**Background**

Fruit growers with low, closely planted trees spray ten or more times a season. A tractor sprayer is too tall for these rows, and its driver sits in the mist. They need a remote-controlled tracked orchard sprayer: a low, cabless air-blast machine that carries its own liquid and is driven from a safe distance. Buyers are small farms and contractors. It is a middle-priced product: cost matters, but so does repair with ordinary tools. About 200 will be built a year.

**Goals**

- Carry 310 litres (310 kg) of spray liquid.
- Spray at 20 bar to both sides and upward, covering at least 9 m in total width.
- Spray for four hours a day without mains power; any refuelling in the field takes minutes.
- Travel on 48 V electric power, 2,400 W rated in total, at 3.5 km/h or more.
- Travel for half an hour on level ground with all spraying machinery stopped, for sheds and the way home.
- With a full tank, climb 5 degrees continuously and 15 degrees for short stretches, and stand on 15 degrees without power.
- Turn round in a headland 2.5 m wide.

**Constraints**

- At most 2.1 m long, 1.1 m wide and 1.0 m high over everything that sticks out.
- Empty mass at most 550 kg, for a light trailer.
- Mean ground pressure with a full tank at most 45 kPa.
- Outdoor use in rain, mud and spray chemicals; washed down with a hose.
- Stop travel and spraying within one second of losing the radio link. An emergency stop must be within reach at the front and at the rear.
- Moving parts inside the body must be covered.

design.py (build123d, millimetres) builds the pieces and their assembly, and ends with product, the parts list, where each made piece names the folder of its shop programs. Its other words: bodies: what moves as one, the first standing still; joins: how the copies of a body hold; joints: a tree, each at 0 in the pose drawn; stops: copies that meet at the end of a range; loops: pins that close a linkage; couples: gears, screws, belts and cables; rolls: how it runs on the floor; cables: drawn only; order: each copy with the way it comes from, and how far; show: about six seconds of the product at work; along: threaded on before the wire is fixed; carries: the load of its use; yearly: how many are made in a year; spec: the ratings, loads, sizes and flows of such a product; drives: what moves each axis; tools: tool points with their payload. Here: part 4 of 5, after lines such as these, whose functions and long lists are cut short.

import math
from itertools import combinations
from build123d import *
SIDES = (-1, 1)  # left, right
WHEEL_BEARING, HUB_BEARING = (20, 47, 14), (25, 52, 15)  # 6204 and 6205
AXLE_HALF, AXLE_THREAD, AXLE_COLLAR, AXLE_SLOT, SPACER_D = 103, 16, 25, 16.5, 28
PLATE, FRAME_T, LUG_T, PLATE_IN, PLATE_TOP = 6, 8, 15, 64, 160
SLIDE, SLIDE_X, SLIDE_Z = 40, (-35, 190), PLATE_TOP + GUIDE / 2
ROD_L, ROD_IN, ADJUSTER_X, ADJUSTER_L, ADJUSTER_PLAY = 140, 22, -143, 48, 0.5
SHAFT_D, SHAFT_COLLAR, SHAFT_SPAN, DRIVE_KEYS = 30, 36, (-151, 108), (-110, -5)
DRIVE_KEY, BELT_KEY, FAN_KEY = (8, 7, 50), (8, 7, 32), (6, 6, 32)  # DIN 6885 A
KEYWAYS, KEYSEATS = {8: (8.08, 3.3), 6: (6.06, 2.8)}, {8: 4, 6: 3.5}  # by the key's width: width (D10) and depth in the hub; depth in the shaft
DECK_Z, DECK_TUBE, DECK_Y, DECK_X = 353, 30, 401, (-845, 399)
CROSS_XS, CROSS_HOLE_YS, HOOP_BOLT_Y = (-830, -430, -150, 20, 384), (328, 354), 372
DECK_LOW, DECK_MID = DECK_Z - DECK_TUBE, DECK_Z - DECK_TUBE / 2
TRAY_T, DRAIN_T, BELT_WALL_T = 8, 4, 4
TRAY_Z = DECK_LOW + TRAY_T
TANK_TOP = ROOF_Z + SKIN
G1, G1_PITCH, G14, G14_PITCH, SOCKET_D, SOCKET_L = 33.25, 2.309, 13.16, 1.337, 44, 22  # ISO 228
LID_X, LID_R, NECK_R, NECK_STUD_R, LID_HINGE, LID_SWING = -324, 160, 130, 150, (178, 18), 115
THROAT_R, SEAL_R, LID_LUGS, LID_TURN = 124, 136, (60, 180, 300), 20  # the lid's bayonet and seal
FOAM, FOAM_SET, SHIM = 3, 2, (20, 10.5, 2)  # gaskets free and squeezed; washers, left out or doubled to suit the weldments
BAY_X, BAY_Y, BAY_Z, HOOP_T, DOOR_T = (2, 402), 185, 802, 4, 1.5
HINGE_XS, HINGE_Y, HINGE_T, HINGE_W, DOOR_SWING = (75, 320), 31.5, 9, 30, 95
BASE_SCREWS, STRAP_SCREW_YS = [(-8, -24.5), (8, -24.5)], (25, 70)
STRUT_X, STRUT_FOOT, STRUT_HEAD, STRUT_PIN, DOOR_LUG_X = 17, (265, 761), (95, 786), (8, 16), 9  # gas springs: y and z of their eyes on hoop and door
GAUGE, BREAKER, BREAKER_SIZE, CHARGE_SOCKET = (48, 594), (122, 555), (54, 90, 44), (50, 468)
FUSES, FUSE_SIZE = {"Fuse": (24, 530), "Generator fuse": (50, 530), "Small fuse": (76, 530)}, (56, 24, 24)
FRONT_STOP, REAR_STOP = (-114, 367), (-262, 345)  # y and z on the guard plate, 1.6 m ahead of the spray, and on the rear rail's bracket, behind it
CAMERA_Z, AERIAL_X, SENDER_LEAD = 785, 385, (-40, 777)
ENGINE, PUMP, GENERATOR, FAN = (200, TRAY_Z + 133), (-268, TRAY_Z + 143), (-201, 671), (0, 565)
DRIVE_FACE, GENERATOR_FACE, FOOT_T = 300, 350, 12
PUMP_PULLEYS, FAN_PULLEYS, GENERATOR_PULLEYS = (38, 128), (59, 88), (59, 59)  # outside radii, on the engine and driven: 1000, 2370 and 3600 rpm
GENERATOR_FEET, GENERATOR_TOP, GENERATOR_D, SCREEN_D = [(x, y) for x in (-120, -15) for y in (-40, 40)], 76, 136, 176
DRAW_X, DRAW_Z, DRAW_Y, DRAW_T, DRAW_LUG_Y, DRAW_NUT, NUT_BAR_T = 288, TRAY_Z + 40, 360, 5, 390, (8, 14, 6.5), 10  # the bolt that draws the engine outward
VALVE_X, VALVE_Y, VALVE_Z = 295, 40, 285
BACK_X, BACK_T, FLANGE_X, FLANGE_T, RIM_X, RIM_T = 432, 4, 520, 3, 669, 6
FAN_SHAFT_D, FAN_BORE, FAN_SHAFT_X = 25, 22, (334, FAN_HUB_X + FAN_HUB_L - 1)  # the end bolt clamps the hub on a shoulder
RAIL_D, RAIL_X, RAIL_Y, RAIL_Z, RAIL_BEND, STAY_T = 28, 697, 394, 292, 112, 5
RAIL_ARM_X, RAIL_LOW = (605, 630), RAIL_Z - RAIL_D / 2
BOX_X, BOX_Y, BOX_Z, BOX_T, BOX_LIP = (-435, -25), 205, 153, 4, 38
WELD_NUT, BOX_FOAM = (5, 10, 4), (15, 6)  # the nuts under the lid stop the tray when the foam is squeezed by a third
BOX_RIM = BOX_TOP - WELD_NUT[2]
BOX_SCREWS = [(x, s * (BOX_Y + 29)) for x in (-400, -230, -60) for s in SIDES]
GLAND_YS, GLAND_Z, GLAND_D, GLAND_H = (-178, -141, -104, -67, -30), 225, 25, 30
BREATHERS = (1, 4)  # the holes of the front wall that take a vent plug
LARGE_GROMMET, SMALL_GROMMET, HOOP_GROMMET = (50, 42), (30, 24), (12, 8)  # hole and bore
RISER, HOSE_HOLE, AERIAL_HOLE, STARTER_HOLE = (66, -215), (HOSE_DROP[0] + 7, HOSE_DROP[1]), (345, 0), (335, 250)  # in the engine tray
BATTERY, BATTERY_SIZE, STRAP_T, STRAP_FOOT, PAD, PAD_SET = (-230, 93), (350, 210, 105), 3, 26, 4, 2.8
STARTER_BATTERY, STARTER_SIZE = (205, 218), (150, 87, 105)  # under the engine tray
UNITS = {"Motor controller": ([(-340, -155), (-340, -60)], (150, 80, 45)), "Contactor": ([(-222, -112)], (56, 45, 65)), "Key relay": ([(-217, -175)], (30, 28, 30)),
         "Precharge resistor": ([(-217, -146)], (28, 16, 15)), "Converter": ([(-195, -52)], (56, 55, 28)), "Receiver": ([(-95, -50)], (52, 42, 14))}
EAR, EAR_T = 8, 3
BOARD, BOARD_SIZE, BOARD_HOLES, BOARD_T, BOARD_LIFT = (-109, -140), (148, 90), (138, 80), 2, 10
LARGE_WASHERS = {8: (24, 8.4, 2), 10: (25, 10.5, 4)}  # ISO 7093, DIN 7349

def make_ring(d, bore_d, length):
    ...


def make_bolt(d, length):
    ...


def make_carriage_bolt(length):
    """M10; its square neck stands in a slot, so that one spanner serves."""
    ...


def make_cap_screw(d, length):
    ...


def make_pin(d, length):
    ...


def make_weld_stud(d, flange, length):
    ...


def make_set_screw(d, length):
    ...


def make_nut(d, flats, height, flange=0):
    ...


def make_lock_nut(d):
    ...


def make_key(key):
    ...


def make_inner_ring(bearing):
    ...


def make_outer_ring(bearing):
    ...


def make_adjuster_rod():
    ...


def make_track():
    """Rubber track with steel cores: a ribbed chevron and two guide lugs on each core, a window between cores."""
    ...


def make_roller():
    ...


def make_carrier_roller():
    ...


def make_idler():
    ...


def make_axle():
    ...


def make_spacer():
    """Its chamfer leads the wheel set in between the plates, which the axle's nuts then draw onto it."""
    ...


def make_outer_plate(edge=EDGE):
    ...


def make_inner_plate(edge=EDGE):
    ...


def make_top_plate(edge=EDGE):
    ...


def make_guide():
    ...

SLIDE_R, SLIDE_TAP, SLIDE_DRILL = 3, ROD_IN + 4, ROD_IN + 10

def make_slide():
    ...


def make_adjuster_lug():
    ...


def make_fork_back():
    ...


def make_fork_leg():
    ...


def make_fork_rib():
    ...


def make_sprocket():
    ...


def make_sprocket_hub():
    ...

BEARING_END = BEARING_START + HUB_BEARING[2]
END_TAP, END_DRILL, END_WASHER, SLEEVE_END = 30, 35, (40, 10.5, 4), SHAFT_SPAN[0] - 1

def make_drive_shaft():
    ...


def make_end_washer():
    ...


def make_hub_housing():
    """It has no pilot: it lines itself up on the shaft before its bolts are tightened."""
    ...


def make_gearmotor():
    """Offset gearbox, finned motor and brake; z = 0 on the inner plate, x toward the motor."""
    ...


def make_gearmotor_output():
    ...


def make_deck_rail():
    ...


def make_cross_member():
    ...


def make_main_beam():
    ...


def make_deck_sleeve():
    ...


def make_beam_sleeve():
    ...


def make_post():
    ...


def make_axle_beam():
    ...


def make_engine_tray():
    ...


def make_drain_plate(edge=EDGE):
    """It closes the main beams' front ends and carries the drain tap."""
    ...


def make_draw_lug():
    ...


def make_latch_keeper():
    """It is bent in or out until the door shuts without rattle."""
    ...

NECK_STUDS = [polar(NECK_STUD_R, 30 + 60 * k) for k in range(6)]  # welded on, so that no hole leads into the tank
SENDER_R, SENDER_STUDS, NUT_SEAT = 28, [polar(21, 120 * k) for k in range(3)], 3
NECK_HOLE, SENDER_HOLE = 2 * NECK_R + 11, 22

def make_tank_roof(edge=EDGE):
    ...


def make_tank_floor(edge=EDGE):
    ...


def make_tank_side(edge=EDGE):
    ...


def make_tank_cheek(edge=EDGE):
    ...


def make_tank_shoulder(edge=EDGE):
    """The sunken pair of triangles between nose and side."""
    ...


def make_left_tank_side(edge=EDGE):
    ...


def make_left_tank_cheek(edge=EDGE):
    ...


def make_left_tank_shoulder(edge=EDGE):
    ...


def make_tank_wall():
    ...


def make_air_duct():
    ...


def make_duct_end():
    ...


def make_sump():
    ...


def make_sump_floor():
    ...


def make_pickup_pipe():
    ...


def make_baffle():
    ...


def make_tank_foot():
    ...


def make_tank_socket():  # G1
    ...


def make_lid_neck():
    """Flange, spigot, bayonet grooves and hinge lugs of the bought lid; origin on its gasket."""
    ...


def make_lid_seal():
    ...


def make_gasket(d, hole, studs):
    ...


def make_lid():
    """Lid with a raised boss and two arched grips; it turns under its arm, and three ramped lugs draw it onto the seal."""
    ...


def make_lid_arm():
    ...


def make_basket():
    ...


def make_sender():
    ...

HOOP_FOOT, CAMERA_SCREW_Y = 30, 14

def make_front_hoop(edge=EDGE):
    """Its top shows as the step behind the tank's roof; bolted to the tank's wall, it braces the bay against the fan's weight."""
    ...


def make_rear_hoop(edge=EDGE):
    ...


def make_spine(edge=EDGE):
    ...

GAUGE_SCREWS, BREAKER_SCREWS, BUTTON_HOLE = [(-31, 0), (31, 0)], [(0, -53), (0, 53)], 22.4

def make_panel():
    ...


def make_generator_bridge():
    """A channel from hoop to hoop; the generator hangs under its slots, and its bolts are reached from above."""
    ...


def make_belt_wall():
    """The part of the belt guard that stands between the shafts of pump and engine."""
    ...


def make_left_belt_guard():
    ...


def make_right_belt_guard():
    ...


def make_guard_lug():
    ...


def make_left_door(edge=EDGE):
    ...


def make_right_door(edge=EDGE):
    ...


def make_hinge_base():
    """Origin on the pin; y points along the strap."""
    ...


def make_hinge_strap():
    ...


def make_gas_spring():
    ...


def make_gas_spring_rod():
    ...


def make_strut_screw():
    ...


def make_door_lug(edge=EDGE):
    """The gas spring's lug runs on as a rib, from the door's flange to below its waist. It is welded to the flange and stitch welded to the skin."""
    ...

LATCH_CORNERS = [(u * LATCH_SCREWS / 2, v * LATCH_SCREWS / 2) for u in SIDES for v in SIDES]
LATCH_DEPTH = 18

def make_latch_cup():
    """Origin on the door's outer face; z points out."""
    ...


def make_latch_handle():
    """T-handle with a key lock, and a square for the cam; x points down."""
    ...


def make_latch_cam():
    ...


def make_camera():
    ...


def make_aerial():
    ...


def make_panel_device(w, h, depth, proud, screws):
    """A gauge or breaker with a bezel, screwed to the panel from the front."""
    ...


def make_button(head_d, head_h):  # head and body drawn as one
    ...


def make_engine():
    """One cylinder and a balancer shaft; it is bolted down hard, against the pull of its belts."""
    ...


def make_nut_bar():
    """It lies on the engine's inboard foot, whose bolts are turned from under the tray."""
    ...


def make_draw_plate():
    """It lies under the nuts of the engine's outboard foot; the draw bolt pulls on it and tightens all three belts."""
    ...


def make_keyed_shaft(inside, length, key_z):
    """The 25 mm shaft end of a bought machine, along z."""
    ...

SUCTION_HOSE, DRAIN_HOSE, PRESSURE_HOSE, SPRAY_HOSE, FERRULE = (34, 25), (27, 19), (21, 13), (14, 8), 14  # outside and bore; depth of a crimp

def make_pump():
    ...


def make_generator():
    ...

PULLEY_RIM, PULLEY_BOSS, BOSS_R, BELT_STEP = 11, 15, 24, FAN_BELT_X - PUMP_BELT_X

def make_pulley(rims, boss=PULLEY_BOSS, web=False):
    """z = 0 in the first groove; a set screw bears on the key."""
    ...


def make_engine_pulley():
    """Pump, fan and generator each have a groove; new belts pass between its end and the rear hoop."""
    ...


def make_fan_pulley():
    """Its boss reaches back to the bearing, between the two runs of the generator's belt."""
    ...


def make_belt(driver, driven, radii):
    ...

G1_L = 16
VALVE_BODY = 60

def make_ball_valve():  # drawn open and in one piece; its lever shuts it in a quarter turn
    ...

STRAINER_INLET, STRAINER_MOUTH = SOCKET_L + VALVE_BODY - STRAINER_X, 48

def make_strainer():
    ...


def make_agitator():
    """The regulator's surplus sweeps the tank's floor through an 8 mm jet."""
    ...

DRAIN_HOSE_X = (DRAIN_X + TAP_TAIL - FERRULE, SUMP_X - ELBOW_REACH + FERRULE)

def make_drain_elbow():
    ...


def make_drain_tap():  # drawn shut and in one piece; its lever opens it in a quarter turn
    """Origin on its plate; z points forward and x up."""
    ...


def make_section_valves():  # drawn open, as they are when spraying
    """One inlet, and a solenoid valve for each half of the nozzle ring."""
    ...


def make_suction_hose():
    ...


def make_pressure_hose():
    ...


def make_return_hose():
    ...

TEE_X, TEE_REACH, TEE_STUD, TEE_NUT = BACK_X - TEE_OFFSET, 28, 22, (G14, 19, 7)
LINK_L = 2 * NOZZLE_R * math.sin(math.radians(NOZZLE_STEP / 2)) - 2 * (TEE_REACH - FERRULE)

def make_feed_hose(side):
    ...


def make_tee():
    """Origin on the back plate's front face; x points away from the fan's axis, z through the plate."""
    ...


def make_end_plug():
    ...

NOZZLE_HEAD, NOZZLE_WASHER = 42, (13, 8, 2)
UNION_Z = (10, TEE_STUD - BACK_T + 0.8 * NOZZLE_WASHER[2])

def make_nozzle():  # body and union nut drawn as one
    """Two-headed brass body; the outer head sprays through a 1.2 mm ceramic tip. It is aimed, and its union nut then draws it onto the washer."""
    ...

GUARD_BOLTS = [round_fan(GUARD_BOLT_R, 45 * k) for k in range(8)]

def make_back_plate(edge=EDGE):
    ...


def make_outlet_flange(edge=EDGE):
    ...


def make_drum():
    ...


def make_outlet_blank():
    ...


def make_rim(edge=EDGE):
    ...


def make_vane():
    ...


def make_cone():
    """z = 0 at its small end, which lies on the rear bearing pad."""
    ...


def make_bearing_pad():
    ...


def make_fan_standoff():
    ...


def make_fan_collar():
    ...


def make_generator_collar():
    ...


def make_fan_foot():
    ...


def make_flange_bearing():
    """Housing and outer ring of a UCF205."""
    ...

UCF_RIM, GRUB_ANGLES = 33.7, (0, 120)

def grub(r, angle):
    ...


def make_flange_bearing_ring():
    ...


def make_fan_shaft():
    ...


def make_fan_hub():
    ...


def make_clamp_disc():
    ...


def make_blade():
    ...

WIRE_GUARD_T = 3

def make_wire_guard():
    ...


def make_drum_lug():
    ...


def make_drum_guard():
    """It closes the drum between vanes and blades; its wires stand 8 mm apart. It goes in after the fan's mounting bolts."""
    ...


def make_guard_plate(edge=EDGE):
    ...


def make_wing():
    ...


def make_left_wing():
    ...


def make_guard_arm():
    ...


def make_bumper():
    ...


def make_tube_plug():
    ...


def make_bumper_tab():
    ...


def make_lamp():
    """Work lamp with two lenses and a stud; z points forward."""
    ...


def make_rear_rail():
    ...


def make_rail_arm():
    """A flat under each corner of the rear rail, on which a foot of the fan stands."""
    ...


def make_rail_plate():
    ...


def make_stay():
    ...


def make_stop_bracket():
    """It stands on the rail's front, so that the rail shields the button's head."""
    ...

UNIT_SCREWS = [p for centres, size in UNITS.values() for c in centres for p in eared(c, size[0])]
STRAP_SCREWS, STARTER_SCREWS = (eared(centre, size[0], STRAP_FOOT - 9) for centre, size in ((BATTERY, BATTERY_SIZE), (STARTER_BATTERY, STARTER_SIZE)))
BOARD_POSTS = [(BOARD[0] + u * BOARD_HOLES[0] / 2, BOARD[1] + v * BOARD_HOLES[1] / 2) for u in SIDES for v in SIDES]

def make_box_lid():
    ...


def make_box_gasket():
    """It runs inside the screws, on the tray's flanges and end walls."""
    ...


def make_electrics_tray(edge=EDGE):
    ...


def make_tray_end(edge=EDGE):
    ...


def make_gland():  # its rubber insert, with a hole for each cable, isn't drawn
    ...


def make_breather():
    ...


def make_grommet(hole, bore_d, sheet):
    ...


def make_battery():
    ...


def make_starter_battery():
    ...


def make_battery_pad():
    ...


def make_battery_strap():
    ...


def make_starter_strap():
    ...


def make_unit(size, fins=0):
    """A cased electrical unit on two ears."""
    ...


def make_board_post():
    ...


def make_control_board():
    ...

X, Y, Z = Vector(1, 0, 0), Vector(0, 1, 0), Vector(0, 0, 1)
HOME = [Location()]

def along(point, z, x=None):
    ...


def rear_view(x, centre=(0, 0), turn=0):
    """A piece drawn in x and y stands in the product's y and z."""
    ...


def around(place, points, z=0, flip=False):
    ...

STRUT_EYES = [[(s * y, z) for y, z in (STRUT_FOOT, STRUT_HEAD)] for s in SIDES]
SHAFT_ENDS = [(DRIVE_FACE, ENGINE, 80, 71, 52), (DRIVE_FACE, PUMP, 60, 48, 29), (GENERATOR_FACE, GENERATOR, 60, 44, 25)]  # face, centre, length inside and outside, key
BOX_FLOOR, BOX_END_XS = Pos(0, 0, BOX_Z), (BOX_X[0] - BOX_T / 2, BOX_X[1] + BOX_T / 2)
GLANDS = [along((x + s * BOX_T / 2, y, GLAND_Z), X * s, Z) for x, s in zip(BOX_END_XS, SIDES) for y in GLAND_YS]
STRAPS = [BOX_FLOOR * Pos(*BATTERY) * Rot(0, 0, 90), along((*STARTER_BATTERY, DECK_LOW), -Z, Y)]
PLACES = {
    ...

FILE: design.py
    "Rail plate": [along((DECK_X[1] + PLATE / 2, 0, 0), X * s, Y * s) for s in SIDES],
    "Rail arm": [along((0, 0, RAIL_LOW - PLATE / 2), Z * s, X) for s in SIDES],
    "Rail bolt": [along((DECK_X[1] + PLATE, s * y, DECK_MID), X) for s in SIDES for y in CROSS_HOLE_YS],
    "Rail nut": [along((DECK_X[1] - DECK_TUBE, s * y, DECK_MID), -X, Y) for s in SIDES for y in CROSS_HOLE_YS],  # each is held with a flat toward the tray while its bolt is turned
    "Stop bracket": [rear_view(RAIL_X - RAIL_D / 2 - STAY_T, REAR_STOP)],
    "Stay": around(rear_view(RIM_X + RIM_T, FAN), GUARD_BOLTS[3:6:2], WIRE_GUARD_T),
    "Stay screw, thread lock": around(rear_view(RIM_X + RIM_T, FAN), GUARD_BOLTS[3:6:2], WIRE_GUARD_T + STAY_T),

    "Electrics tray": HOME, "Tray end": [Pos(x, 0, 0) for x in BOX_END_XS],
    "Tray screw, thread lock": around(Pos(0, 0, BOX_RIM - BOX_T), BOX_SCREWS, 0, True),
    "Gland": [at for k, at in enumerate(GLANDS) if k not in BREATHERS], "Breather": [GLANDS[k] for k in BREATHERS], "Gland nut": [at * Pos(0, 0, -BOX_T) * Rot(180, 0, 0) for at in GLANDS],
    "Large grommet": around(Pos(0, 0, TRAY_Z), (RISER, HOSE_HOLE)), "Small grommet": around(Pos(0, 0, TRAY_Z), (AERIAL_HOLE, STARTER_HOLE)), "Hoop grommet": [rear_view(BAY_X[0] + HOOP_T, SENDER_LEAD)],
    "Battery": around(BOX_FLOOR, [BATTERY]), "Starter battery": [Pos(*STARTER_BATTERY, DECK_LOW)], "Battery strap": STRAPS[:1], "Starter strap": STRAPS[1:],
    "Battery pad": [at * Pos(0, 0, size[2] + PAD_SET) for at, size in zip(STRAPS, (BATTERY_SIZE, STARTER_SIZE))],
    **{name: around(BOX_FLOOR, centres) for name, (centres, _) in UNITS.items()},
    "Unit screw, nylon patch": around(BOX_FLOOR, UNIT_SCREWS, EAR_T) + around(BOX_FLOOR, STRAP_SCREWS, STRAP_T) + around(Pos(0, 0, DECK_LOW), STARTER_SCREWS, -STRAP_T, True),
    "Board post": around(BOX_FLOOR, BOARD_POSTS), "Control board": around(BOX_FLOOR, [BOARD], BOARD_LIFT),
    "Board screw, nylon patch": around(BOX_FLOOR, BOARD_POSTS, BOARD_LIFT + BOARD_T),
}
BOLTS = {"Slide bolt": (10, 90), "Sprocket bolt, thread lock": (8, 30), "Hub bolt, thread lock": (8, 30), "Tank bolt": (8, 50), "Hoop bolt": (8, 45), "Rail bolt": (8, 50),
         "Bar bolt, thread lock": (10, 35), "Draw bolt": (8, 70), "Generator bolt, thread lock": (8, 20),
         "Fan mounting bolt, thread lock": (10, 30), "Fan bearing bolt, thread lock": (10, 30), "End bolt, thread lock": (10, 30), "Arm bolt": (10, 60), "Bumper bolt": (12, 30)}
CARRIAGE_BOLTS = {"Engine bolt": 40, "Pump bolt": 35}
CAP_SCREWS = {"Gearmotor screw, thread lock": (8, 20), "Blade screw, thread lock": (6, 20), "Stay screw, thread lock": (6, 16), "Valve screw, thread lock": (6, 20), "Wire guard screw, thread lock": (6, 10), "Tray screw, thread lock": (5, 10), "Drum guard screw, thread lock": (5, 10), "Hinge screw, thread lock": (4, 10),
              "Belt guard screw, thread lock": (6, 10), "Strap screw, thread lock": (4, 8), "Camera screw, thread lock": (4, 10), "Panel screw, nylon patch": (4, 8), "Cam screw, thread lock": (4, 8), "Unit screw, nylon patch": (4, 8), "Latch screw, thread lock": (4, 6), "Board screw, nylon patch": (3, 6)}
LOCK_NUTS = {"Slide nut": 10, "Tank nut": 8, "Hoop nut": 8, "Rail nut": 8, "Lamp nut": 8, "Wall nut": 8, "Engine nut": 10, "Pump nut": 10, "Arm nut": 10, "Bumper nut": 12}


def placed(name, piece):
    return [at * piece for at in PLACES[name]]


if __name__ == "__main__":
    assembly = Compound(children=[
        *placed("Deck rail", make_deck_rail()),  # Deck rail
        *placed("Cross member", make_cross_member()),  # Cross member
        *placed("Main beam", make_main_beam()),  # Main beam
        *placed("Deck sleeve", make_deck_sleeve()),  # Deck sleeve
        *placed("Beam sleeve", make_beam_sleeve()),  # Beam sleeve
        *placed("Post", make_post()),  # Post
        *placed("Axle beam", make_axle_beam()),  # Axle beam
        *placed("Engine tray", make_engine_tray()),  # Engine tray
        *placed("Drain plate", make_drain_plate()),  # Drain plate
        *placed("Draw lug", make_draw_lug()),  # Draw lug
        *placed("Box lid", make_box_lid()),  # Box lid
        *placed("Box gasket", make_box_gasket()),  # Box gasket
        *placed("Weld nut", make_nut(*WELD_NUT)),  # Weld nut
        *placed("Latch keeper", make_latch_keeper()),  # Latch keeper
        *placed("Outer plate", make_outer_plate()),  # Outer plate
        *placed("Inner plate", make_inner_plate()),  # Inner plate
        *placed("Top plate", make_top_plate()),  # Top plate
        *placed("Guide", make_guide()),  # Guide
        *placed("Adjuster lug", make_adjuster_lug()),  # Adjuster lug
        *placed("Slide", make_slide()),  # Slide
        *placed("Fork back", make_fork_back()),  # Fork back
        *placed("Fork leg", make_fork_leg()),  # Fork leg
        *placed("Fork rib", make_fork_rib()),  # Fork rib
        *placed("Adjuster rod", make_adjuster_rod()),  # Adjuster rod
        *placed("Rod nut", make_nut(16, 24, 8)),  # Rod nut
        *placed("Adjuster nut", make_nut(16, 24, ADJUSTER_L)),  # Adjuster nut
        *placed("Slide bolt", make_bolt(*BOLTS["Slide bolt"])),  # Slide bolt
        *placed("Slide nut", make_lock_nut(LOCK_NUTS["Slide nut"])),  # Slide nut
        *placed("Roller", make_roller()),  # Roller
        *placed("Carrier roller", make_carrier_roller()),  # Carrier roller
        *placed("Idler", make_idler()),  # Idler
        *placed("Axle", make_axle()),  # Axle
        *placed("Wheel bearing outer ring", make_outer_ring(WHEEL_BEARING)),  # Wheel bearing outer ring
        *placed("Wheel bearing inner ring", make_inner_ring(WHEEL_BEARING)),  # Wheel bearing inner ring
        *placed("Spacer", make_spacer()),  # Spacer
        *placed("Axle nut", make_nut(16, 24, 16, 33)),  # Axle nut
        *placed("Track", make_track()),  # Track
        *placed("Sprocket", make_sprocket()),  # Sprocket
        *placed("Sprocket hub", make_sprocket_hub()),  # Sprocket hub
        *placed("Drive shaft", make_drive_shaft()),  # Drive shaft
        *placed("Gearmotor output", make_gearmotor_output()),  # Gearmotor output
        *placed("Sprocket bolt, thread lock", make_bolt(*BOLTS["Sprocket bolt, thread lock"])),  # Sprocket bolt, thread lock
        *placed("Drive key", make_key(DRIVE_KEY)),  # Drive key
        *placed("Hub housing", make_hub_housing()),  # Hub housing
        *placed("Hub bearing outer ring", make_outer_ring(HUB_BEARING)),  # Hub bearing outer ring
        *placed("Hub bearing inner ring", make_inner_ring(HUB_BEARING)),  # Hub bearing inner ring
        *placed("Hub bolt, thread lock", make_bolt(*BOLTS["Hub bolt, thread lock"])),  # Hub bolt, thread lock
        *placed("Shaft nut, thread lock", make_nut(16, 24, 16, 33)),  # Shaft nut, thread lock
        *placed("Gearmotor", make_gearmotor()),  # Gearmotor
        *placed("Gearmotor screw, thread lock", make_cap_screw(*CAP_SCREWS["Gearmotor screw, thread lock"])),  # Gearmotor screw, thread lock
        *placed("Tank floor", make_tank_floor()),  # Tank floor
        *placed("Tank roof", make_tank_roof()),  # Tank roof
        *placed("Tank wall", make_tank_wall()),  # Tank wall
        *placed("Left tank side", make_left_tank_side()),  # Left tank side
        *placed("Right tank side", make_tank_side()),  # Right tank side
        *placed("Left tank cheek", make_left_tank_cheek()),  # Left tank cheek
        *placed("Right tank cheek", make_tank_cheek()),  # Right tank cheek
        *placed("Left tank shoulder", make_left_tank_shoulder()),  # Left tank shoulder
        *placed("Right tank shoulder", make_tank_shoulder()),  # Right tank shoulder
        *placed("Baffle", make_baffle()),  # Baffle
        *placed("Tank foot", make_tank_foot()),  # Tank foot
        *placed("Tank bolt", make_bolt(*BOLTS["Tank bolt"])),  # Tank bolt
        *placed("Tank nut", make_lock_nut(LOCK_NUTS["Tank nut"])),  # Tank nut
        *placed("Tank socket", make_tank_socket()),  # Tank socket
        *placed("Air duct", make_air_duct()),  # Air duct
        *placed("Duct end", make_duct_end()),  # Duct end
        *placed("Sump", make_sump()),  # Sump
        *placed("Sump floor", make_sump_floor()),  # Sump floor
        *placed("Pick-up pipe", make_pickup_pipe()),  # Pick-up pipe
        *placed("Drain elbow", make_drain_elbow()),  # Drain elbow
        *placed("Drain hose", make_ring(*DRAIN_HOSE, DRAIN_HOSE_X[1] - DRAIN_HOSE_X[0])),  # Drain hose
        *placed("Drain tap", make_drain_tap()),  # Drain tap
        *placed("Tap nut", make_nut(G1, 41, 8)),  # Tap nut
        *placed("Lid neck", make_lid_neck()),  # Lid neck
        *placed("Lid", make_lid()),  # Lid
        *placed("Lid arm", make_lid_arm()),  # Lid arm
        *placed("Filling basket", make_basket()),  # Filling basket
        *placed("Lid seal", make_lid_seal()),  # Lid seal
        *placed("Lid pin", make_pin(6, 70)),  # Lid pin
        *placed("Level sender", make_sender()),  # Level sender
        *placed("Neck gasket", make_gasket(2 * LID_R, NECK_HOLE, NECK_STUDS)),  # Neck gasket
        *placed("Sender gasket", make_gasket(2 * SENDER_R, SENDER_HOLE, SENDER_STUDS)),  # Sender gasket
        *placed("Roof stud", make_weld_stud(5, 6.5, 10)),  # Roof stud
        *placed("Roof nut, thread lock", make_nut(5, 8, 4.7)),  # Roof nut, thread lock
        *placed("Wall stud", make_weld_stud(8, 9, 20)),  # Wall stud
        *placed("Wall nut", make_lock_nut(LOCK_NUTS["Wall nut"])),  # Wall nut
        *placed("Large washer", make_ring(*LARGE_WASHERS[8])),  # Large washer
        *placed("Shim", make_ring(*SHIM)),  # Shim
        *placed("Front hoop", make_front_hoop()),  # Front hoop
        *placed("Rear hoop", make_rear_hoop()),  # Rear hoop
        *placed("Spine", make_spine()),  # Spine
        *placed("Panel", make_panel()),  # Panel
        *placed("Generator bridge", make_generator_bridge()),  # Generator bridge
        *placed("Guard lug", make_guard_lug()),  # Guard lug
        *placed("Belt wall", make_belt_wall()),  # Belt wall
        *placed("Left belt guard", make_left_belt_guard()),  # Left belt guard
        *placed("Right belt guard", make_right_belt_guard()),  # Right belt guard
        *placed("Belt guard screw, thread lock", make_cap_screw(*CAP_SCREWS["Belt guard screw, thread lock"])),  # Belt guard screw, thread lock
        *placed("Left door", make_left_door()),  # Left door
        *placed("Right door", make_right_door()),  # Right door
        *placed("Door lug", make_door_lug()),  # Door lug
        *placed("Gas spring", make_gas_spring()),  # Gas spring
        *placed("Gas spring rod", make_gas_spring_rod()),  # Gas spring rod
        *placed("Strut screw, thread lock", make_strut_screw()),  # Strut screw, thread lock
        *placed("Hoop bolt", make_bolt(*BOLTS["Hoop bolt"])),  # Hoop bolt
        *placed("Hoop nut", make_lock_nut(LOCK_NUTS["Hoop nut"])),  # Hoop nut
        *placed("Hinge base", make_hinge_base()),  # Hinge base
        *placed("Hinge strap", make_hinge_strap()),  # Hinge strap
        *placed("Hinge screw, thread lock", make_cap_screw(*CAP_SCREWS["Hinge screw, thread lock"])),  # Hinge screw, thread lock
        *placed("Strap screw, thread lock", make_cap_screw(*CAP_SCREWS["Strap screw, thread lock"])),  # Strap screw, thread lock
        *placed("Latch cup", make_latch_cup()),  # Latch cup
        *placed("Latch handle", make_latch_handle()),  # Latch handle
        *placed("Latch cam", make_latch_cam()),  # Latch cam
        *placed("Latch screw, thread lock", make_cap_screw(*CAP_SCREWS["Latch screw, thread lock"])),  # Latch screw, thread lock
        *placed("Cam washer", make_ring(12, 4.3, 1)),  # Cam washer
        *placed("Cam screw, thread lock", make_cap_screw(*CAP_SCREWS["Cam screw, thread lock"])),  # Cam screw, thread lock
        *placed("Camera", make_camera()),  # Camera
        *placed("Camera screw, thread lock", make_cap_screw(*CAP_SCREWS["Camera screw, thread lock"])),  # Camera screw, thread lock
        *placed("Aerial", make_aerial()),  # Aerial
        *placed("Battery gauge", make_panel_device(48, 26, 20, 5, GAUGE_SCREWS)),  # Battery gauge
        *placed("Breaker", make_panel_device(*BREAKER_SIZE, 16, BREAKER_SCREWS)),  # Breaker
        *placed("Panel screw, nylon patch", make_cap_screw(*CAP_SCREWS["Panel screw, nylon patch"])),  # Panel screw, nylon patch
        *placed("Emergency stop button", make_button(40, 26)),  # Emergency stop button
        *placed("Start button", make_button(20, 5)),  # Start button
        *placed("Charging socket", make_button(24, 14)),  # Charging socket
        *placed("Button nut", make_nut(22, 26, 4)),  # Button nut
        *placed("Engine", make_engine()),  # Engine
        *placed("Pump", make_pump()),  # Pump
        *placed("Generator", make_generator()),  # Generator
        *placed("Crankshaft", make_keyed_shaft(*SHAFT_ENDS[0][2:])),  # Crankshaft
        *placed("Pump shaft", make_keyed_shaft(*SHAFT_ENDS[1][2:])),  # Pump shaft
        *placed("Generator shaft", make_keyed_shaft(*SHAFT_ENDS[2][2:])),  # Generator shaft
        *placed("Engine bolt", make_carriage_bolt(CARRIAGE_BOLTS["Engine bolt"])),  # Engine bolt
        *placed("Bar bolt, thread lock", make_bolt(*BOLTS["Bar bolt, thread lock"])),  # Bar bolt, thread lock
        *placed("Engine washer", make_ring(*LARGE_WASHERS[10])),  # Engine washer
        *placed("Nut bar", make_nut_bar()),  # Nut bar
        *placed("Draw plate", make_draw_plate()),  # Draw plate
        *placed("Draw nut", make_nut(*DRAW_NUT)),  # Draw nut
        *placed("Draw bolt", make_bolt(*BOLTS["Draw bolt"])),  # Draw bolt
        *placed("Engine nut", make_lock_nut(LOCK_NUTS["Engine nut"])),  # Engine nut
        *placed("Pump bolt", make_carriage_bolt(CARRIAGE_BOLTS["Pump bolt"])),  # Pump bolt
        *placed("Pump nut", make_lock_nut(LOCK_NUTS["Pump nut"])),  # Pump nut
        *placed("Generator bolt, thread lock", make_bolt(*BOLTS["Generator bolt, thread lock"])),  # Generator bolt, thread lock
        *placed("Engine pulley", make_engine_pulley()),  # Engine pulley

        *placed("Pump pulley", make_pulley(PUMP_PULLEYS[1:], web=True)),  # Pump pulley
        *placed("Generator pulley", make_pulley(GENERATOR_PULLEYS[1:])),  # Generator pulley
        *placed("Fan pulley", make_fan_pulley()),  # Fan pulley
        *placed("Pulley key", make_key(BELT_KEY)),  # Pulley key
        *placed("Set screw, thread lock", make_set_screw(8, 10)),  # Set screw, thread lock
        *placed("Pump belt", make_belt(ENGINE, PUMP, PUMP_PULLEYS)),  # Pump belt
        *placed("Fan belt", make_belt(ENGINE, FAN, FAN_PULLEYS)),  # Fan belt
        *placed("Generator belt", make_belt(ENGINE, GENERATOR, GENERATOR_PULLEYS)),  # Generator belt
        *placed("Ball valve", make_ball_valve()),  # Ball valve
        *placed("Strainer", make_strainer()),  # Strainer
        *placed("Agitator", make_agitator()),  # Agitator
        *placed("Section valves", make_section_valves()),  # Section valves
        *placed("Valve screw, thread lock", make_cap_screw(*CAP_SCREWS["Valve screw, thread lock"])),  # Valve screw, thread lock
        *placed("Suction hose", make_suction_hose()),  # Suction hose
        *placed("Pressure hose", make_pressure_hose()),  # Pressure hose
        *placed("Left feed hose", make_feed_hose(-1)),  # Left feed hose
        *placed("Right feed hose", make_feed_hose(1)),  # Right feed hose
        *placed("Return hose", make_return_hose()),  # Return hose
        *placed("Back plate", make_back_plate()),  # Back plate
        *placed("Outlet flange", make_outlet_flange()),  # Outlet flange
        *placed("Drum", make_drum()),  # Drum
        *placed("Rim", make_rim()),  # Rim
        *placed("Outlet blank", make_outlet_blank()),  # Outlet blank
        *placed("Cone", make_cone()),  # Cone
        *placed("Vane", make_vane()),  # Vane
        *placed("Bearing pad", make_bearing_pad()),  # Bearing pad
        *placed("Fan standoff", make_fan_standoff()),  # Fan standoff
        *placed("Fan collar", make_fan_collar()),  # Fan collar
        *placed("Generator collar", make_generator_collar()),  # Generator collar
        *placed("Fan foot", make_fan_foot()),  # Fan foot
        *placed("Fan mounting bolt, thread lock", make_bolt(*BOLTS["Fan mounting bolt, thread lock"])),  # Fan mounting bolt, thread lock
        *placed("Fan bearing", make_flange_bearing()),  # Fan bearing
        *placed("Fan bearing ring", make_flange_bearing_ring()),  # Fan bearing ring
        *placed("Fan bearing bolt, thread lock", make_bolt(*BOLTS["Fan bearing bolt, thread lock"])),  # Fan bearing bolt, thread lock
        *placed("Fan shaft", make_fan_shaft()),  # Fan shaft
        *placed("Fan hub", make_fan_hub()),  # Fan hub
        *placed("Fan key", make_key(FAN_KEY)),  # Fan key
        *placed("Fan blade", make_blade()),  # Fan blade
        *placed("Clamp disc", make_clamp_disc()),  # Clamp disc
        *placed("Blade screw, thread lock", make_cap_screw(*CAP_SCREWS["Blade screw, thread lock"])),  # Blade screw, thread lock
        *placed("End washer", make_end_washer()),  # End washer
        *placed("End bolt, thread lock", make_bolt(*BOLTS["End bolt, thread lock"])),  # End bolt, thread lock
        *placed("Grub screw", make_set_screw(6, 6)),  # Grub screw
        *placed("Drum lug", make_drum_lug()),  # Drum lug
        *placed("Drum guard", make_drum_guard()),  # Drum guard
        *placed("Drum guard screw, thread lock", make_cap_screw(*CAP_SCREWS["Drum guard screw, thread lock"])),  # Drum guard screw, thread lock
        *placed("Wire guard", make_wire_guard()),  # Wire guard
        *placed("Wire guard screw, thread lock", make_cap_screw(*CAP_SCREWS["Wire guard screw, thread lock"])),  # Wire guard screw, thread lock
        *placed("Tee", make_tee()),  # Tee
        *placed("Tee nut", make_nut(*TEE_NUT)),  # Tee nut
        *placed("Nozzle washer", make_ring(*NOZZLE_WASHER)),  # Nozzle washer
        *placed("Nozzle", make_nozzle()),  # Nozzle
        *placed("Link hose", make_ring(*SPRAY_HOSE, LINK_L)),  # Link hose
        *placed("End plug", make_end_plug()),  # End plug
        *placed("Guard plate", make_guard_plate()),  # Guard plate
        *placed("Left wing", make_left_wing()),  # Left wing
        *placed("Right wing", make_wing()),  # Right wing
        *placed("Bumper", make_bumper()),  # Bumper
        *placed("Rear rail", make_rear_rail()),  # Rear rail
        *placed("Lamp", make_lamp()),  # Lamp
        *placed("Lamp nut", make_lock_nut(LOCK_NUTS["Lamp nut"])),  # Lamp nut
        *placed("Guard arm", make_guard_arm()),  # Guard arm
        *placed("Arm bolt", make_bolt(*BOLTS["Arm bolt"])),  # Arm bolt
        *placed("Arm nut", make_lock_nut(LOCK_NUTS["Arm nut"])),  # Arm nut
        *placed("Tube plug", make_tube_plug()),  # Tube plug
        *placed("Bumper tab", make_bumper_tab()),  # Bumper tab
        *placed("Bumper bolt", make_bolt(*BOLTS["Bumper bolt"])),  # Bumper bolt
        *placed("Bumper nut", make_lock_nut(LOCK_NUTS["Bumper nut"])),  # Bumper nut
        *placed("Rail plate", make_rail_plate()),  # Rail plate
        *placed("Rail arm", make_rail_arm()),  # Rail arm
        *placed("Rail bolt", make_bolt(*BOLTS["Rail bolt"])),  # Rail bolt
        *placed("Rail nut", make_lock_nut(LOCK_NUTS["Rail nut"])),  # Rail nut
        *placed("Stop bracket", make_stop_bracket()),  # Stop bracket
        *placed("Stay", make_stay()),  # Stay
        *placed("Stay screw, thread lock", make_cap_screw(*CAP_SCREWS["Stay screw, thread lock"])),  # Stay screw, thread lock
        *placed("Electrics tray", make_electrics_tray()),  # Electrics tray
        *placed("Tray end", make_tray_end()),  # Tray end
        *placed("Tray screw, thread lock", make_cap_screw(*CAP_SCREWS["Tray screw, thread lock"])),  # Tray screw, thread lock
        *placed("Gland", make_gland()),  # Gland
        *placed("Breather", make_breather()),  # Breather
        *placed("Gland nut", make_nut(GLAND_D, 32, 6)),  # Gland nut
        *placed("Large grommet", make_grommet(*LARGE_GROMMET, TRAY_T)),  # Large grommet
        *placed("Small grommet", make_grommet(*SMALL_GROMMET, TRAY_T)),  # Small grommet
        *placed("Hoop grommet", make_grommet(*HOOP_GROMMET, HOOP_T)),  # Hoop grommet
        *placed("Starter battery", make_starter_battery()),  # Starter battery
        *placed("Starter strap", make_starter_strap()),  # Starter strap
        *placed("Battery", make_battery()),  # Battery
        *placed("Battery strap", make_battery_strap()),  # Battery strap
        *placed("Battery pad", make_battery_pad()),  # Battery pad
        *placed("Motor controller", make_unit(UNITS["Motor controller"][1], fins=7)),  # Motor controller
        *placed("Contactor", make_unit(UNITS["Contactor"][1])),  # Contactor
        *placed("Key relay", make_unit(UNITS["Key relay"][1])),  # Key relay
        *placed("Precharge resistor", make_unit(UNITS["Precharge resistor"][1])),  # Precharge resistor
        *placed("Fuse", make_unit(FUSE_SIZE)),  # Fuse
        *placed("Generator fuse", make_unit(FUSE_SIZE)),  # Generator fuse
        *placed("Small fuse", make_unit(FUSE_SIZE)),  # Small fuse
        *placed("Converter", make_unit(UNITS["Converter"][1], fins=4)),  # Converter
        *placed("Receiver", make_unit(UNITS["Receiver"][1])),  # Receiver
        *placed("Unit screw, nylon patch", make_cap_screw(*CAP_SCREWS["Unit screw, nylon patch"])),  # Unit screw, nylon patch
        *placed("Board post", make_board_post()),  # Board post
        *placed("Control board", make_control_board()),  # Control board
        *placed("Board screw, nylon patch", make_cap_screw(*CAP_SCREWS["Board screw, nylon patch"])),  # Board screw, nylon patch
    ])


# ---------------------------------------------------------------- the product

def copies(name, *numbers):
    """The names of some copies of a piece, or of all."""
    return [f"{name}-{n}" for n in numbers or range(1, len(PLACES[name]) + 1)]


def of_side(side, *names):
    """The left (0) or right (1) half of the copies of some pieces."""
    return [c for name in names for c in copies(name)[side * len(PLACES[name]) // 2:(side + 1) * len(PLACES[name]) // 2]]


def every(*names):
    return [c for name in names for c in copies(name)]


def made(folder, finish, material="mild steel S235", threads=()):
    return {"folder": folder, "material": material, "finish": finish, **({"threads": list(threads)} if threads else {})}


def bought(name, material, finish, grams, threads=(), **words):
    return {"bought": name, "material": material, "finish": finish, "grams": grams, **({"threads": list(threads)} if threads else {}), **words}


def standard(name, finish="zinc steel"):
    return {"bought": name, "finish": finish}


def tapped(d, pitch, start, end, male=False):
    return {"male": male, "d": d, "pitch": pitch, "from": list(start), "to": list(end)}


def stud(d, pitch, z0, z1):
    return tapped(d, pitch, (0, 0, z0), (0, 0, z1), True)


def nut_thread(d, pitch, height):
    return tapped(d, pitch, (0, 0, 0), (0, 0, height))


BLACK, SILVER, GREY, STAINLESS = "#1d1d20 paint", "#c9c9c7 paint", "#4f5055 paint", "stainless steel 304"
GEARMOTOR = "brushless gear motor 48 V 1200 W, 97 N m at 100 rpm, helical, Hall encoder, spring brake 8 N m with hand release"
ENGINE_NAME, PUMP_NAME = "petrol engine, four-stroke motor 420 cc 8.1 kW 3600 rpm, electric start", "three-plunger spray pump 60 L/min 40 bar with regulator, air chamber and gauge"
GENERATOR_NAME, UCF = "permanent-magnet generator 56 V 2.5 kW with charge regulator", "four-bolt flange bearing UCF205 with grub screws"
HINGE_NAME, LATCH_NAME, LID_NAME = "die-cast strap hinge 115 x 30", "recessed T-handle quarter-turn latch 75 x 75 with key lock", "bayonet tank lid 320 on a hinge arm"
STRUT_NAME = "gas spring 15/6 with eyes, 200 N, stroke 80"

PIECES = {
    **{name: made(name.lower().replace(" ", "_"), BLACK) for name in (
        "Deck rail", "Cross member", "Main beam", "Post", "Axle beam", "Engine tray", "Box lid", "Latch keeper", "Outer plate", "Inner plate", "Top plate", "Guide", "Adjuster lug",
        "Fork back", "Fork leg", "Fork rib", "Bumper", "Bumper tab", "Rear rail", "Rail plate", "Stay", "Stop bracket", "Electrics tray", "Tray end", "Battery strap",
        "Starter strap", "Deck sleeve", "Beam sleeve", "Drain plate", "Draw lug", "Draw plate", "Belt wall", "Rail arm")},
    **{name: made(name.lower().replace(" ", "_"), GREY) for name in (
        "Guard plate", "Left wing", "Right wing", "Guard arm", "Back plate", "Outlet flange", "Rim", "Outlet blank", "Vane", "Bearing pad", "Fan collar", "Generator collar")},
    **{name: made(name.lower().replace(" ", "_"), SILVER) for name in ("Front hoop", "Rear hoop", "Spine", "Panel", "Generator bridge", "Guard lug", "Fan standoff", "Door lug", "Drum", "Drum lug", "Fan foot")},
    **{name: made(name.lower().replace(" ", "_"), SILVER, STAINLESS) for name in (
        "Tank floor", "Tank roof", "Tank wall", "Left tank side", "Right tank side", "Left tank cheek", "Right tank cheek", "Left tank shoulder", "Right tank shoulder", "Tank foot", "Tank socket",
        "Air duct", "Duct end", "Sump", "Sump floor")},
    **{name: made(name.lower().replace(" ", "_"), BLACK, "steel DC01") for name in ("Left belt guard", "Right belt guard")},
    "Slide": made("slide", BLACK, threads=[tapped(AXLE_THREAD, 2, (SLIDE_X[0], 0, 0), (SLIDE_X[0] + SLIDE_TAP, 0, 0))]),
    "Baffle": made("baffle", STAINLESS, STAINLESS), "Pick-up pipe": made("pickup_pipe", STAINLESS, STAINLESS),
    "Left door": made("left_door", SILVER, "steel DC01"), "Right door": made("right_door", SILVER, "steel DC01"), "Cone": made("cone", GREY, "steel DC01"),
    "Roller": made("roller", BLACK, "cast iron"), "Idler": made("idler", BLACK, "cast iron"), "Carrier roller": made("carrier_roller", "white plastic", "acetal (POM)"),
    "Axle": made("axle", "zinc steel", "steel C45", [stud(AXLE_THREAD, 2, s * (PLATE_IN + 4), s * AXLE_HALF) for s in SIDES]), "Spacer": made("spacer", "zinc steel"),
    "End washer": made("end_washer", "zinc steel"), "Nut bar": made("nut_bar", "zinc steel"),
    "Sprocket": made("sprocket", BLACK, "wear steel 450 HB"), "Sprocket hub": made("sprocket_hub", "zinc steel", "steel C45"),
    "Drive shaft": made("drive_shaft", "zinc steel", "alloy steel 42CrMo4", [stud(AXLE_THREAD, 2, BEARING_END, SHAFT_SPAN[1]), tapped(10, 1.5, (0, 0, SHAFT_SPAN[0]), (0, 0, SHAFT_SPAN[0] + END_TAP))]), "Hub housing": made("hub_housing", BLACK),
    "Engine pulley": made("engine_pulley", "zinc steel", "steel C45"), "Fan pulley": made("fan_pulley", "aluminium", "aluminium 6061-T6"),
    "Fan shaft": made("fan_shaft", "zinc steel", "steel C45"), "Fan hub": made("fan_hub", "aluminium", "aluminium 6061-T6"),
    "Clamp disc": made("clamp_disc", "aluminium", "aluminium 5052-H32"), "Fan blade": made("fan_blade", "#dedcd4 plastic", "PA6-GF30"),
    "Control board": made("control_board", "green plastic", "FR4"),

    "Track": bought("rubber track belt 150 x 60 x 44 with steel cores and cords", "rubber NR", "#2b2a2a rubber", 19000),
    "Gearmotor": bought(GEARMOTOR, "aluminium", BLACK, 16250), "Gearmotor output": bought(GEARMOTOR, "steel", "steel", 750),
    "Wheel bearing outer ring": {"bought": "BEARING 6204-2RS"}, "Wheel bearing inner ring": {"bought": "BEARING 6204-2RS"},
    "Hub bearing outer ring": {"bought": "BEARING 6205-2RS"}, "Hub bearing inner ring": {"bought": "BEARING 6205-2RS"},
    **{name: bought("serrated flange nut DIN 6923 M16", "steel", "zinc steel", 45, [nut_thread(16, 2, 16)]) for name in ("Axle nut", "Shaft nut, thread lock")},
    "Adjuster nut": bought("coupling nut DIN 6334 M16 x 48", "steel", "zinc steel", 115, [nut_thread(16, 2, ADJUSTER_L)]),
    "Adjuster rod": standard(f"ROD M16x{ROD_L}"), "Rod nut": standard("ISO4035 M16"),
    "Drive key": bought("parallel key DIN 6885 A 8 x 7 x 50", "steel C45", "steel", 21), "Pulley key": bought("parallel key DIN 6885 A 8 x 7 x 32", "steel C45", "steel", 13),
    "Fan key": bought("parallel key DIN 6885 A 6 x 6 x 32", "steel C45", "steel", 9),
    **{name: bought(f"carriage bolt ISO 8678 M10 x {length}, class 8.8", "steel", "zinc steel", length, [stud(10, 1.5, -length, -6)]) for name, length in CARRIAGE_BOLTS.items()},
    "Large washer": bought("large washer ISO 7093 M8", "steel", "zinc steel", 6), "Engine washer": bought("thick washer DIN 7349 M10", "steel", "zinc steel", 12),
    "Draw nut": bought("hexagon weld nut DIN 929 M8", "mild steel S235", BLACK, 6, [nut_thread(8, 1.25, DRAW_NUT[2])]),
    "Gas spring": bought(STRUT_NAME, "steel", BLACK, 70), "Gas spring rod": bought(STRUT_NAME, "steel", "chrome", 45),
    "Strut screw, thread lock": bought("shoulder screw 8 x 16, short thread M5 x 5", "steel", "zinc steel", 12, [stud(5, 0.8, -5, 0)]),
    "Lid neck": bought("tank neck ring 320 with hinge lugs", "PP", "black plastic", 420), "Lid": bought(LID_NAME, "PP", "#26262a plastic", 620), "Lid arm": bought(LID_NAME, "PP", "#e01e2a plastic", 110),
    "Lid pin": bought("grooved pin ISO 8740 6 x 70", STAINLESS, STAINLESS, 15),
    **{name: bought(f"closed-cell EPDM foam gasket {size}", "foam", "black rubber", grams)
       for name, size, grams in (("Lid seal", "272 x 264 x 3", 1.5), ("Neck gasket", "320 x 271 x 3", 9), ("Sender gasket", "56 x 22 x 3", 1), ("Box gasket", "of strip 15 x 6, self-adhesive", 18))},
    **{name: bought(f"weld stud ISO 13918 M{d} x {length}", STAINLESS, STAINLESS, grams, [stud(d, pitch, 1, length)]) for name, d, pitch, length, grams in (("Roof stud", 5, 0.8, 10, 1.5), ("Wall stud", 8, 1.25, 20, 8))},
    "Roof nut, thread lock": standard("ISO4032 M5", STAINLESS), "Shim": standard("ISO7089 M10", STAINLESS),
    "Weld nut": bought("hexagon weld nut DIN 929 M5", "mild steel S235", BLACK, 2, [nut_thread(5, 0.8, WELD_NUT[2])]),
    "Filling basket": bought("filling basket strainer 248", "PP", "white plastic", 300), "Level sender": bought("tank level sender 12 V with breather", STAINLESS, "chrome", 260),
    "Drain elbow": bought("hose elbow G1 x 19", "PP", "black plastic", 30, [stud(G1, G1_PITCH, -G1_L, 0)]), "Drain hose": bought("hose 19 bore", "rubber EPDM", "black rubber", 160),
    "Drain tap": bought("bulkhead ball tap G1 with spout and hose tail 19", "PP", "black plastic", 100, [stud(G1, G1_PITCH, -G1_L, 0)]),
    "Tap nut": bought("back nut G1", "PP", "black plastic", 5, [nut_thread(G1, G1_PITCH, 8)]),
    "Ball valve": bought("ball valve G1, male both ends", "brass", "brass", 480, [stud(G1, G1_PITCH, -G1_L, 0), stud(G1, G1_PITCH, VALVE_BODY, VALVE_BODY + G1_L)]),
    "Strainer": bought("suction strainer G1, 50 mesh", "PP", "#2a4f9a plastic", 260, [tapped(G1, G1_PITCH, (STRAINER_INLET, 0, 0), (STRAINER_INLET + G1_L + 2, 0, 0))]),
    "Agitator": bought("agitator jet G1 with elbow", "PP", "black plastic", 60, [stud(G1, G1_PITCH, -G1_L, 0)]),
    "Section valves": bought("two-section solenoid valve block 12 V 2 x 18 W, 50 bar, normally closed", "brass", "brass", 1600,
                             [tapped(6, 1, (0, s * VALVE_Y / 2, DECK_LOW - VALVE_Z - 16), (0, s * VALVE_Y / 2, DECK_LOW - VALVE_Z)) for s in SIDES]),
    "Suction hose": bought("moulded elbow hose 25 bore", "rubber EPDM", "black rubber", 80),
    **{name: bought("spray hose 13 bore, 60 bar", "rubber EPDM", "#b0261e rubber", grams) for name, grams in (("Pressure hose", 90), ("Return hose", 75))},
    **{name: bought("spray hose 8 bore, 60 bar", "rubber EPDM", "black rubber", grams) for name, grams in (("Left feed hose", 55), ("Right feed hose", 55), ("Link hose", 10))},
    "Tee": bought("crimp tee 8 x G1/4", "brass", "brass", 70, [stud(G14, G14_PITCH, 0, TEE_STUD)]), "End plug": bought("crimp plug 14", "brass", "brass", 20),
    "Nozzle": bought("two-headed nozzle with union nut G1/4 and 1.2 mm ceramic tips", "brass", "brass", 170, [tapped(G14, G14_PITCH, (0, 0, UNION_Z[0]), (0, 0, UNION_Z[1]))]),
    "Tee nut": bought("back nut G1/4", "brass", "brass", 10, [nut_thread(G14, G14_PITCH, TEE_NUT[2])]), "Nozzle washer": bought("flat sealing washer 13 x 8 x 2", "rubber NBR", "black rubber", 0.2),
    "Engine": bought(ENGINE_NAME, "aluminium", "#55575c paint", 32400), "Crankshaft": bought(ENGINE_NAME, "steel", "steel", 570),
    "Pump": bought(PUMP_NAME, "aluminium and brass", "#a8322a paint", 11300), "Pump shaft": bought(PUMP_NAME, "steel", "steel", 410),
    "Generator": bought(GENERATOR_NAME, "aluminium", "aluminium", 8600, [tapped(8, 1.25, (x, y, GENERATOR_TOP - 18), (x, y, GENERATOR_TOP)) for x, y in GENERATOR_FEET]),
    "Generator shaft": bought(GENERATOR_NAME, "steel", "steel", 390),
    **{name: bought(f"V-belt pulley SPA {2 * r - 6} x 1, bore 25", "cast iron", BLACK, grams, [tapped(8, 1.25, (FAN_SHAFT_D / 2 + KEYWAYS[BELT_KEY[0]][1], 0, PULLEY_RIM + PULLEY_BOSS / 2), (BOSS_R, 0, PULLEY_RIM + PULLEY_BOSS / 2))])
       for name, r, grams in (("Pump pulley", PUMP_PULLEYS[1], 3600), ("Generator pulley", GENERATOR_PULLEYS[1], 1450))},
    **{name: bought(f"cogged wedge belt XPA {length}", "rubber CR", "black rubber", length // 9) for name, length in (("Pump belt", 1457), ("Fan belt", 900), ("Generator belt", 1257))},
    "Fan bearing": bought(UCF, "cast iron", "green paint", 745), "Fan bearing ring": bought(UCF, "bearing steel 100Cr6", "bright steel", 86, [tapped(6, 1, grub(FAN_SHAFT_D / 2, a), grub(UCF_RIM / 2, a)) for a in GRUB_ANGLES]),
    "Wire guard": bought("welded wire fan guard 630", "steel", BLACK, 2800),
    "Drum guard": bought("welded wire guard ring 586 x 130", "mild steel S235", GREY, 2200),
    "Hinge base": bought(HINGE_NAME, "zinc", BLACK, 55), "Hinge strap": bought(HINGE_NAME, "zinc", BLACK, 95, [tapped(4, 0.7, (0, y, -HINGE_T), (0, y, -1.5)) for y in STRAP_SCREW_YS]),
    "Latch cup": bought(LATCH_NAME, "zinc", BLACK, 190, [tapped(4, 0.7, (u, v, 0), (u, v, 5.2)) for u, v in LATCH_CORNERS]),
    "Latch handle": bought(LATCH_NAME, "zinc", "#333338 paint", 60, [tapped(4, 0.7, (0, 0, -LATCH_DEPTH - 3.8), (0, 0, -LATCH_DEPTH + 6))]),
    "Latch cam": bought("quarter-turn cam 52, square 8", "steel", "zinc steel", 24), "Cam washer": bought("large washer ISO 7093 M4", "steel", "zinc steel", 1),
    "Camera": bought("driving camera 5 V 1 W, IP67", "aluminium", "#3a3a3e paint", 60, [tapped(4, 0.7, (s * CAMERA_SCREW_Y, 0, 0), (s * CAMERA_SCREW_Y, 0, 8)) for s in SIDES]),
    "Aerial": bought("stub aerial 2.4 GHz, M6 foot", "ABS", "black plastic", 15, [stud(6, 1, -8, 0)]),
    "Lamp": bought("LED work lamp 12 V 18 W, IP67", "aluminium", "#8d8f98 paint", 240, [stud(8, 1.25, -16, 0)]),
    "Battery gauge": bought("battery gauge 48 V", "ABS", "black plastic", 35), "Breaker": bought("two-pole DC circuit breaker 160 A, inlets bridged", "PA6 V0", "white plastic", 420),
    "Emergency stop button": bought("emergency stop button 22 mm, twist release, 2 NC, IP67", "PA6 V0", "red plastic", 60, [stud(22, 1, -18, 0)]),
    "Start button": bought("push button 22 mm, 1 NO, IP67", "PA6 V0", "black plastic", 30, [stud(22, 1, -18, 0)]), "Button nut": bought("panel nut M22 x 1", "brass", "chrome", 6, [nut_thread(22, 1, 4)]),
    "Battery": bought("lithium-ion battery 48 V 40 Ah (14 cells in series), 120 A, 200 A peak, charge 50 A, with protection board and thermistor", "ABS", "#23508c plastic", 12500),
    "Charging socket": bought("keyed charging socket 22 mm with cap, 60 V 20 A", "PA6 V0", "black plastic", 30, [stud(22, 1, -18, 0)]),
    "Key relay": bought("two-pole relay 60 V DC 10 A, coil 12 V", "PA6 V0", "black plastic", 45), "Precharge resistor": bought("cased resistor 100 ohm 25 W", "aluminium", "aluminium", 20),
    "Motor controller": bought("brushless motor controller 48 V 80 A peak, IP65", "aluminium", "aluminium", 900), "Contactor": bought("DC contactor 48 V 200 A, coil 12 V", "PA6 V0", "black plastic", 380),
    "Starter battery": bought("sealed lead battery 12 V 9 Ah, end terminals", "PP", "black plastic", 3000), "Small fuse": bought("blade fuse 80 V 10 A in its holder", "PA6 V0", "black plastic", 25),
    **{name: bought(f"bolted fuse 70 V {amps} A in its holder", "PA6 V0", "black plastic", 70) for name, amps in (("Fuse", 175), ("Generator fuse", 60))},
    "Converter": bought("DC converter 48 V to 12 V 15 A", "aluminium", "aluminium", 220),
    "Receiver": bought("two-way radio receiver 2.4 GHz 5 V, S.BUS, with fail-safe, telemetry port and camera input", "ABS", "black plastic", 30),
    **{name: bought(f"rubber grommet {hole} x {bore_d} for {sheet} mm sheet", "rubber EPDM", "black rubber", round(hole ** 2 / 350, 1))
       for name, (hole, bore_d), sheet in (("Large grommet", LARGE_GROMMET, TRAY_T), ("Small grommet", SMALL_GROMMET, TRAY_T), ("Hoop grommet", HOOP_GROMMET, HOOP_T))},
    "Gland": bought("multi-hole cable gland M25 x 1.5, long thread, IP68", "PA6", "black plastic", 19, [stud(GLAND_D, 1.5, -10, 0)]),
    "Breather": bought("membrane vent plug M25 x 1.5, IP68", "PA6", "black plastic", 12, [stud(GLAND_D, 1.5, -10, 0)]),
    "Gland nut": bought("gland locknut M25 x 1.5", "PA6", "black plastic", 3, [nut_thread(GLAND_D, 1.5, 6)]),
    "Board post": bought("hexagon standoff M3 x 10, male and female", "brass", "brass", 2, [stud(3, 0.5, -5, 0), tapped(3, 0.5, (0, 0, BOARD_LIFT - 7), (0, 0, BOARD_LIFT))]),
    "Tube plug": bought("ribbed plug for tube 30 x 2.5", "LDPE", "black plastic", 4), "Battery pad": bought("self-adhesive foam pad 120 x 36 x 4", "foam", "black rubber", 3),
    "Set screw, thread lock": standard("ISO4026 M8x10"), "Grub screw": standard("ISO4026 M6x6"),
    **{name: standard(f"ISO4017 M{d}x{length}") for name, (d, length) in BOLTS.items()},
    **{name: standard(f"ISO4762 M{d}x{length}", STAINLESS if name == "Valve screw, thread lock" else "zinc steel") for name, (d, length) in CAP_SCREWS.items()},
    **{name: standard(f"ISO7040 M{d}") for name, d in LOCK_NUTS.items()},
}


def wheel_name(k):
    return ("Roller", "Carrier roller", "Idler")[max(k % 8 - 5, 0)] + f"-{k // 8 * 6 + k % 8 + 1 if k % 8 < 6 else k // 8 + 1}"


def wheel_body(k):
    return f"{HANDS[k // 8]} " + (f"roller {k % 8 + 1}", "carrier", "idler")[max(k % 8 - 5, 0)]


def pair(name, k):
    return copies(name, 2 * k + 1, 2 * k + 2)


HANDS = ("left", "right")
BODIES = {"frame": [], "engine": ["Crankshaft-1", "Engine pulley-1", "Pulley key-1", "Set screw, thread lock-1"], "pump": ["Pump shaft-1", "Pump pulley-1", "Pulley key-2", "Set screw, thread lock-2"],
          "generator": ["Generator shaft-1", "Generator pulley-1", "Pulley key-3", "Set screw, thread lock-3"], "lid arm": ["Lid arm-1"], "lid": ["Lid-1"],
          "fan": [*every("Fan shaft", "Fan pulley", "Fan bearing ring", "Fan hub", "Fan blade", "Clamp disc", "Blade screw, thread lock", "Grub screw"), "End washer-3", "End bolt, thread lock-3", "Pulley key-4", "Fan key-1", "Set screw, thread lock-4"]}
JOINTS = [{"name": name, "type": "hinge", "on": "frame", "moves": name, "at": [x, *centre], "axis": [1, 0, 0]}
          for name, x, centre in (("engine", DRIVE_FACE, ENGINE), ("pump", DRIVE_FACE, PUMP), ("generator", GENERATOR_FACE, GENERATOR), ("fan", BACK_X, FAN))]
JOINTS += [{"name": "lid", "type": "hinge", "on": "frame", "moves": "lid arm", "at": [LID_X + LID_HINGE[0], 0, TANK_TOP + FOAM_SET + LID_HINGE[1]], "axis": [0, 1, 0], "range": [0, LID_SWING],
            "after": {"lid lock": LID_TURN}, "holds_by": "hand"},
           {"name": "lid lock", "type": "hinge", "on": "lid arm", "moves": "lid", "at": [LID_X, 0, TANK_TOP + FOAM_SET + 24], "axis": [0, 0, 1], "range": [0, LID_TURN], "holds_by": ["Lid seal-1", "Lid-1"]}]
STOPS = [{"joint": "lid", "at": LID_SWING, "between": ["Lid arm-1", "Lid neck-1"]}, *({"joint": "lid lock", "at": end, "between": ["Lid-1", "Lid arm-1"]} for end in (0, LID_TURN))]
COUPLES = [{"follows": "pump", "drive": "engine", "between": ["Pump pulley-1", "Engine pulley-1"], "belt": "Pump belt-1"},
           {"follows": "fan", "drive": "engine", "between": ["Fan pulley-1", "Engine pulley-1"], "belt": "Fan belt-1"},
           {"follows": "generator", "drive": "engine", "between": ["Generator pulley-1", "Engine pulley-1"], "belt": "Generator belt-1"}]
LOOPS = [{"between": [f"{hand} gas spring rod", f"{hand} door"], "at": [STRUT_X, *head], "axis": [1, 0, 0]} for hand, (_, head) in zip(HANDS, STRUT_EYES)]
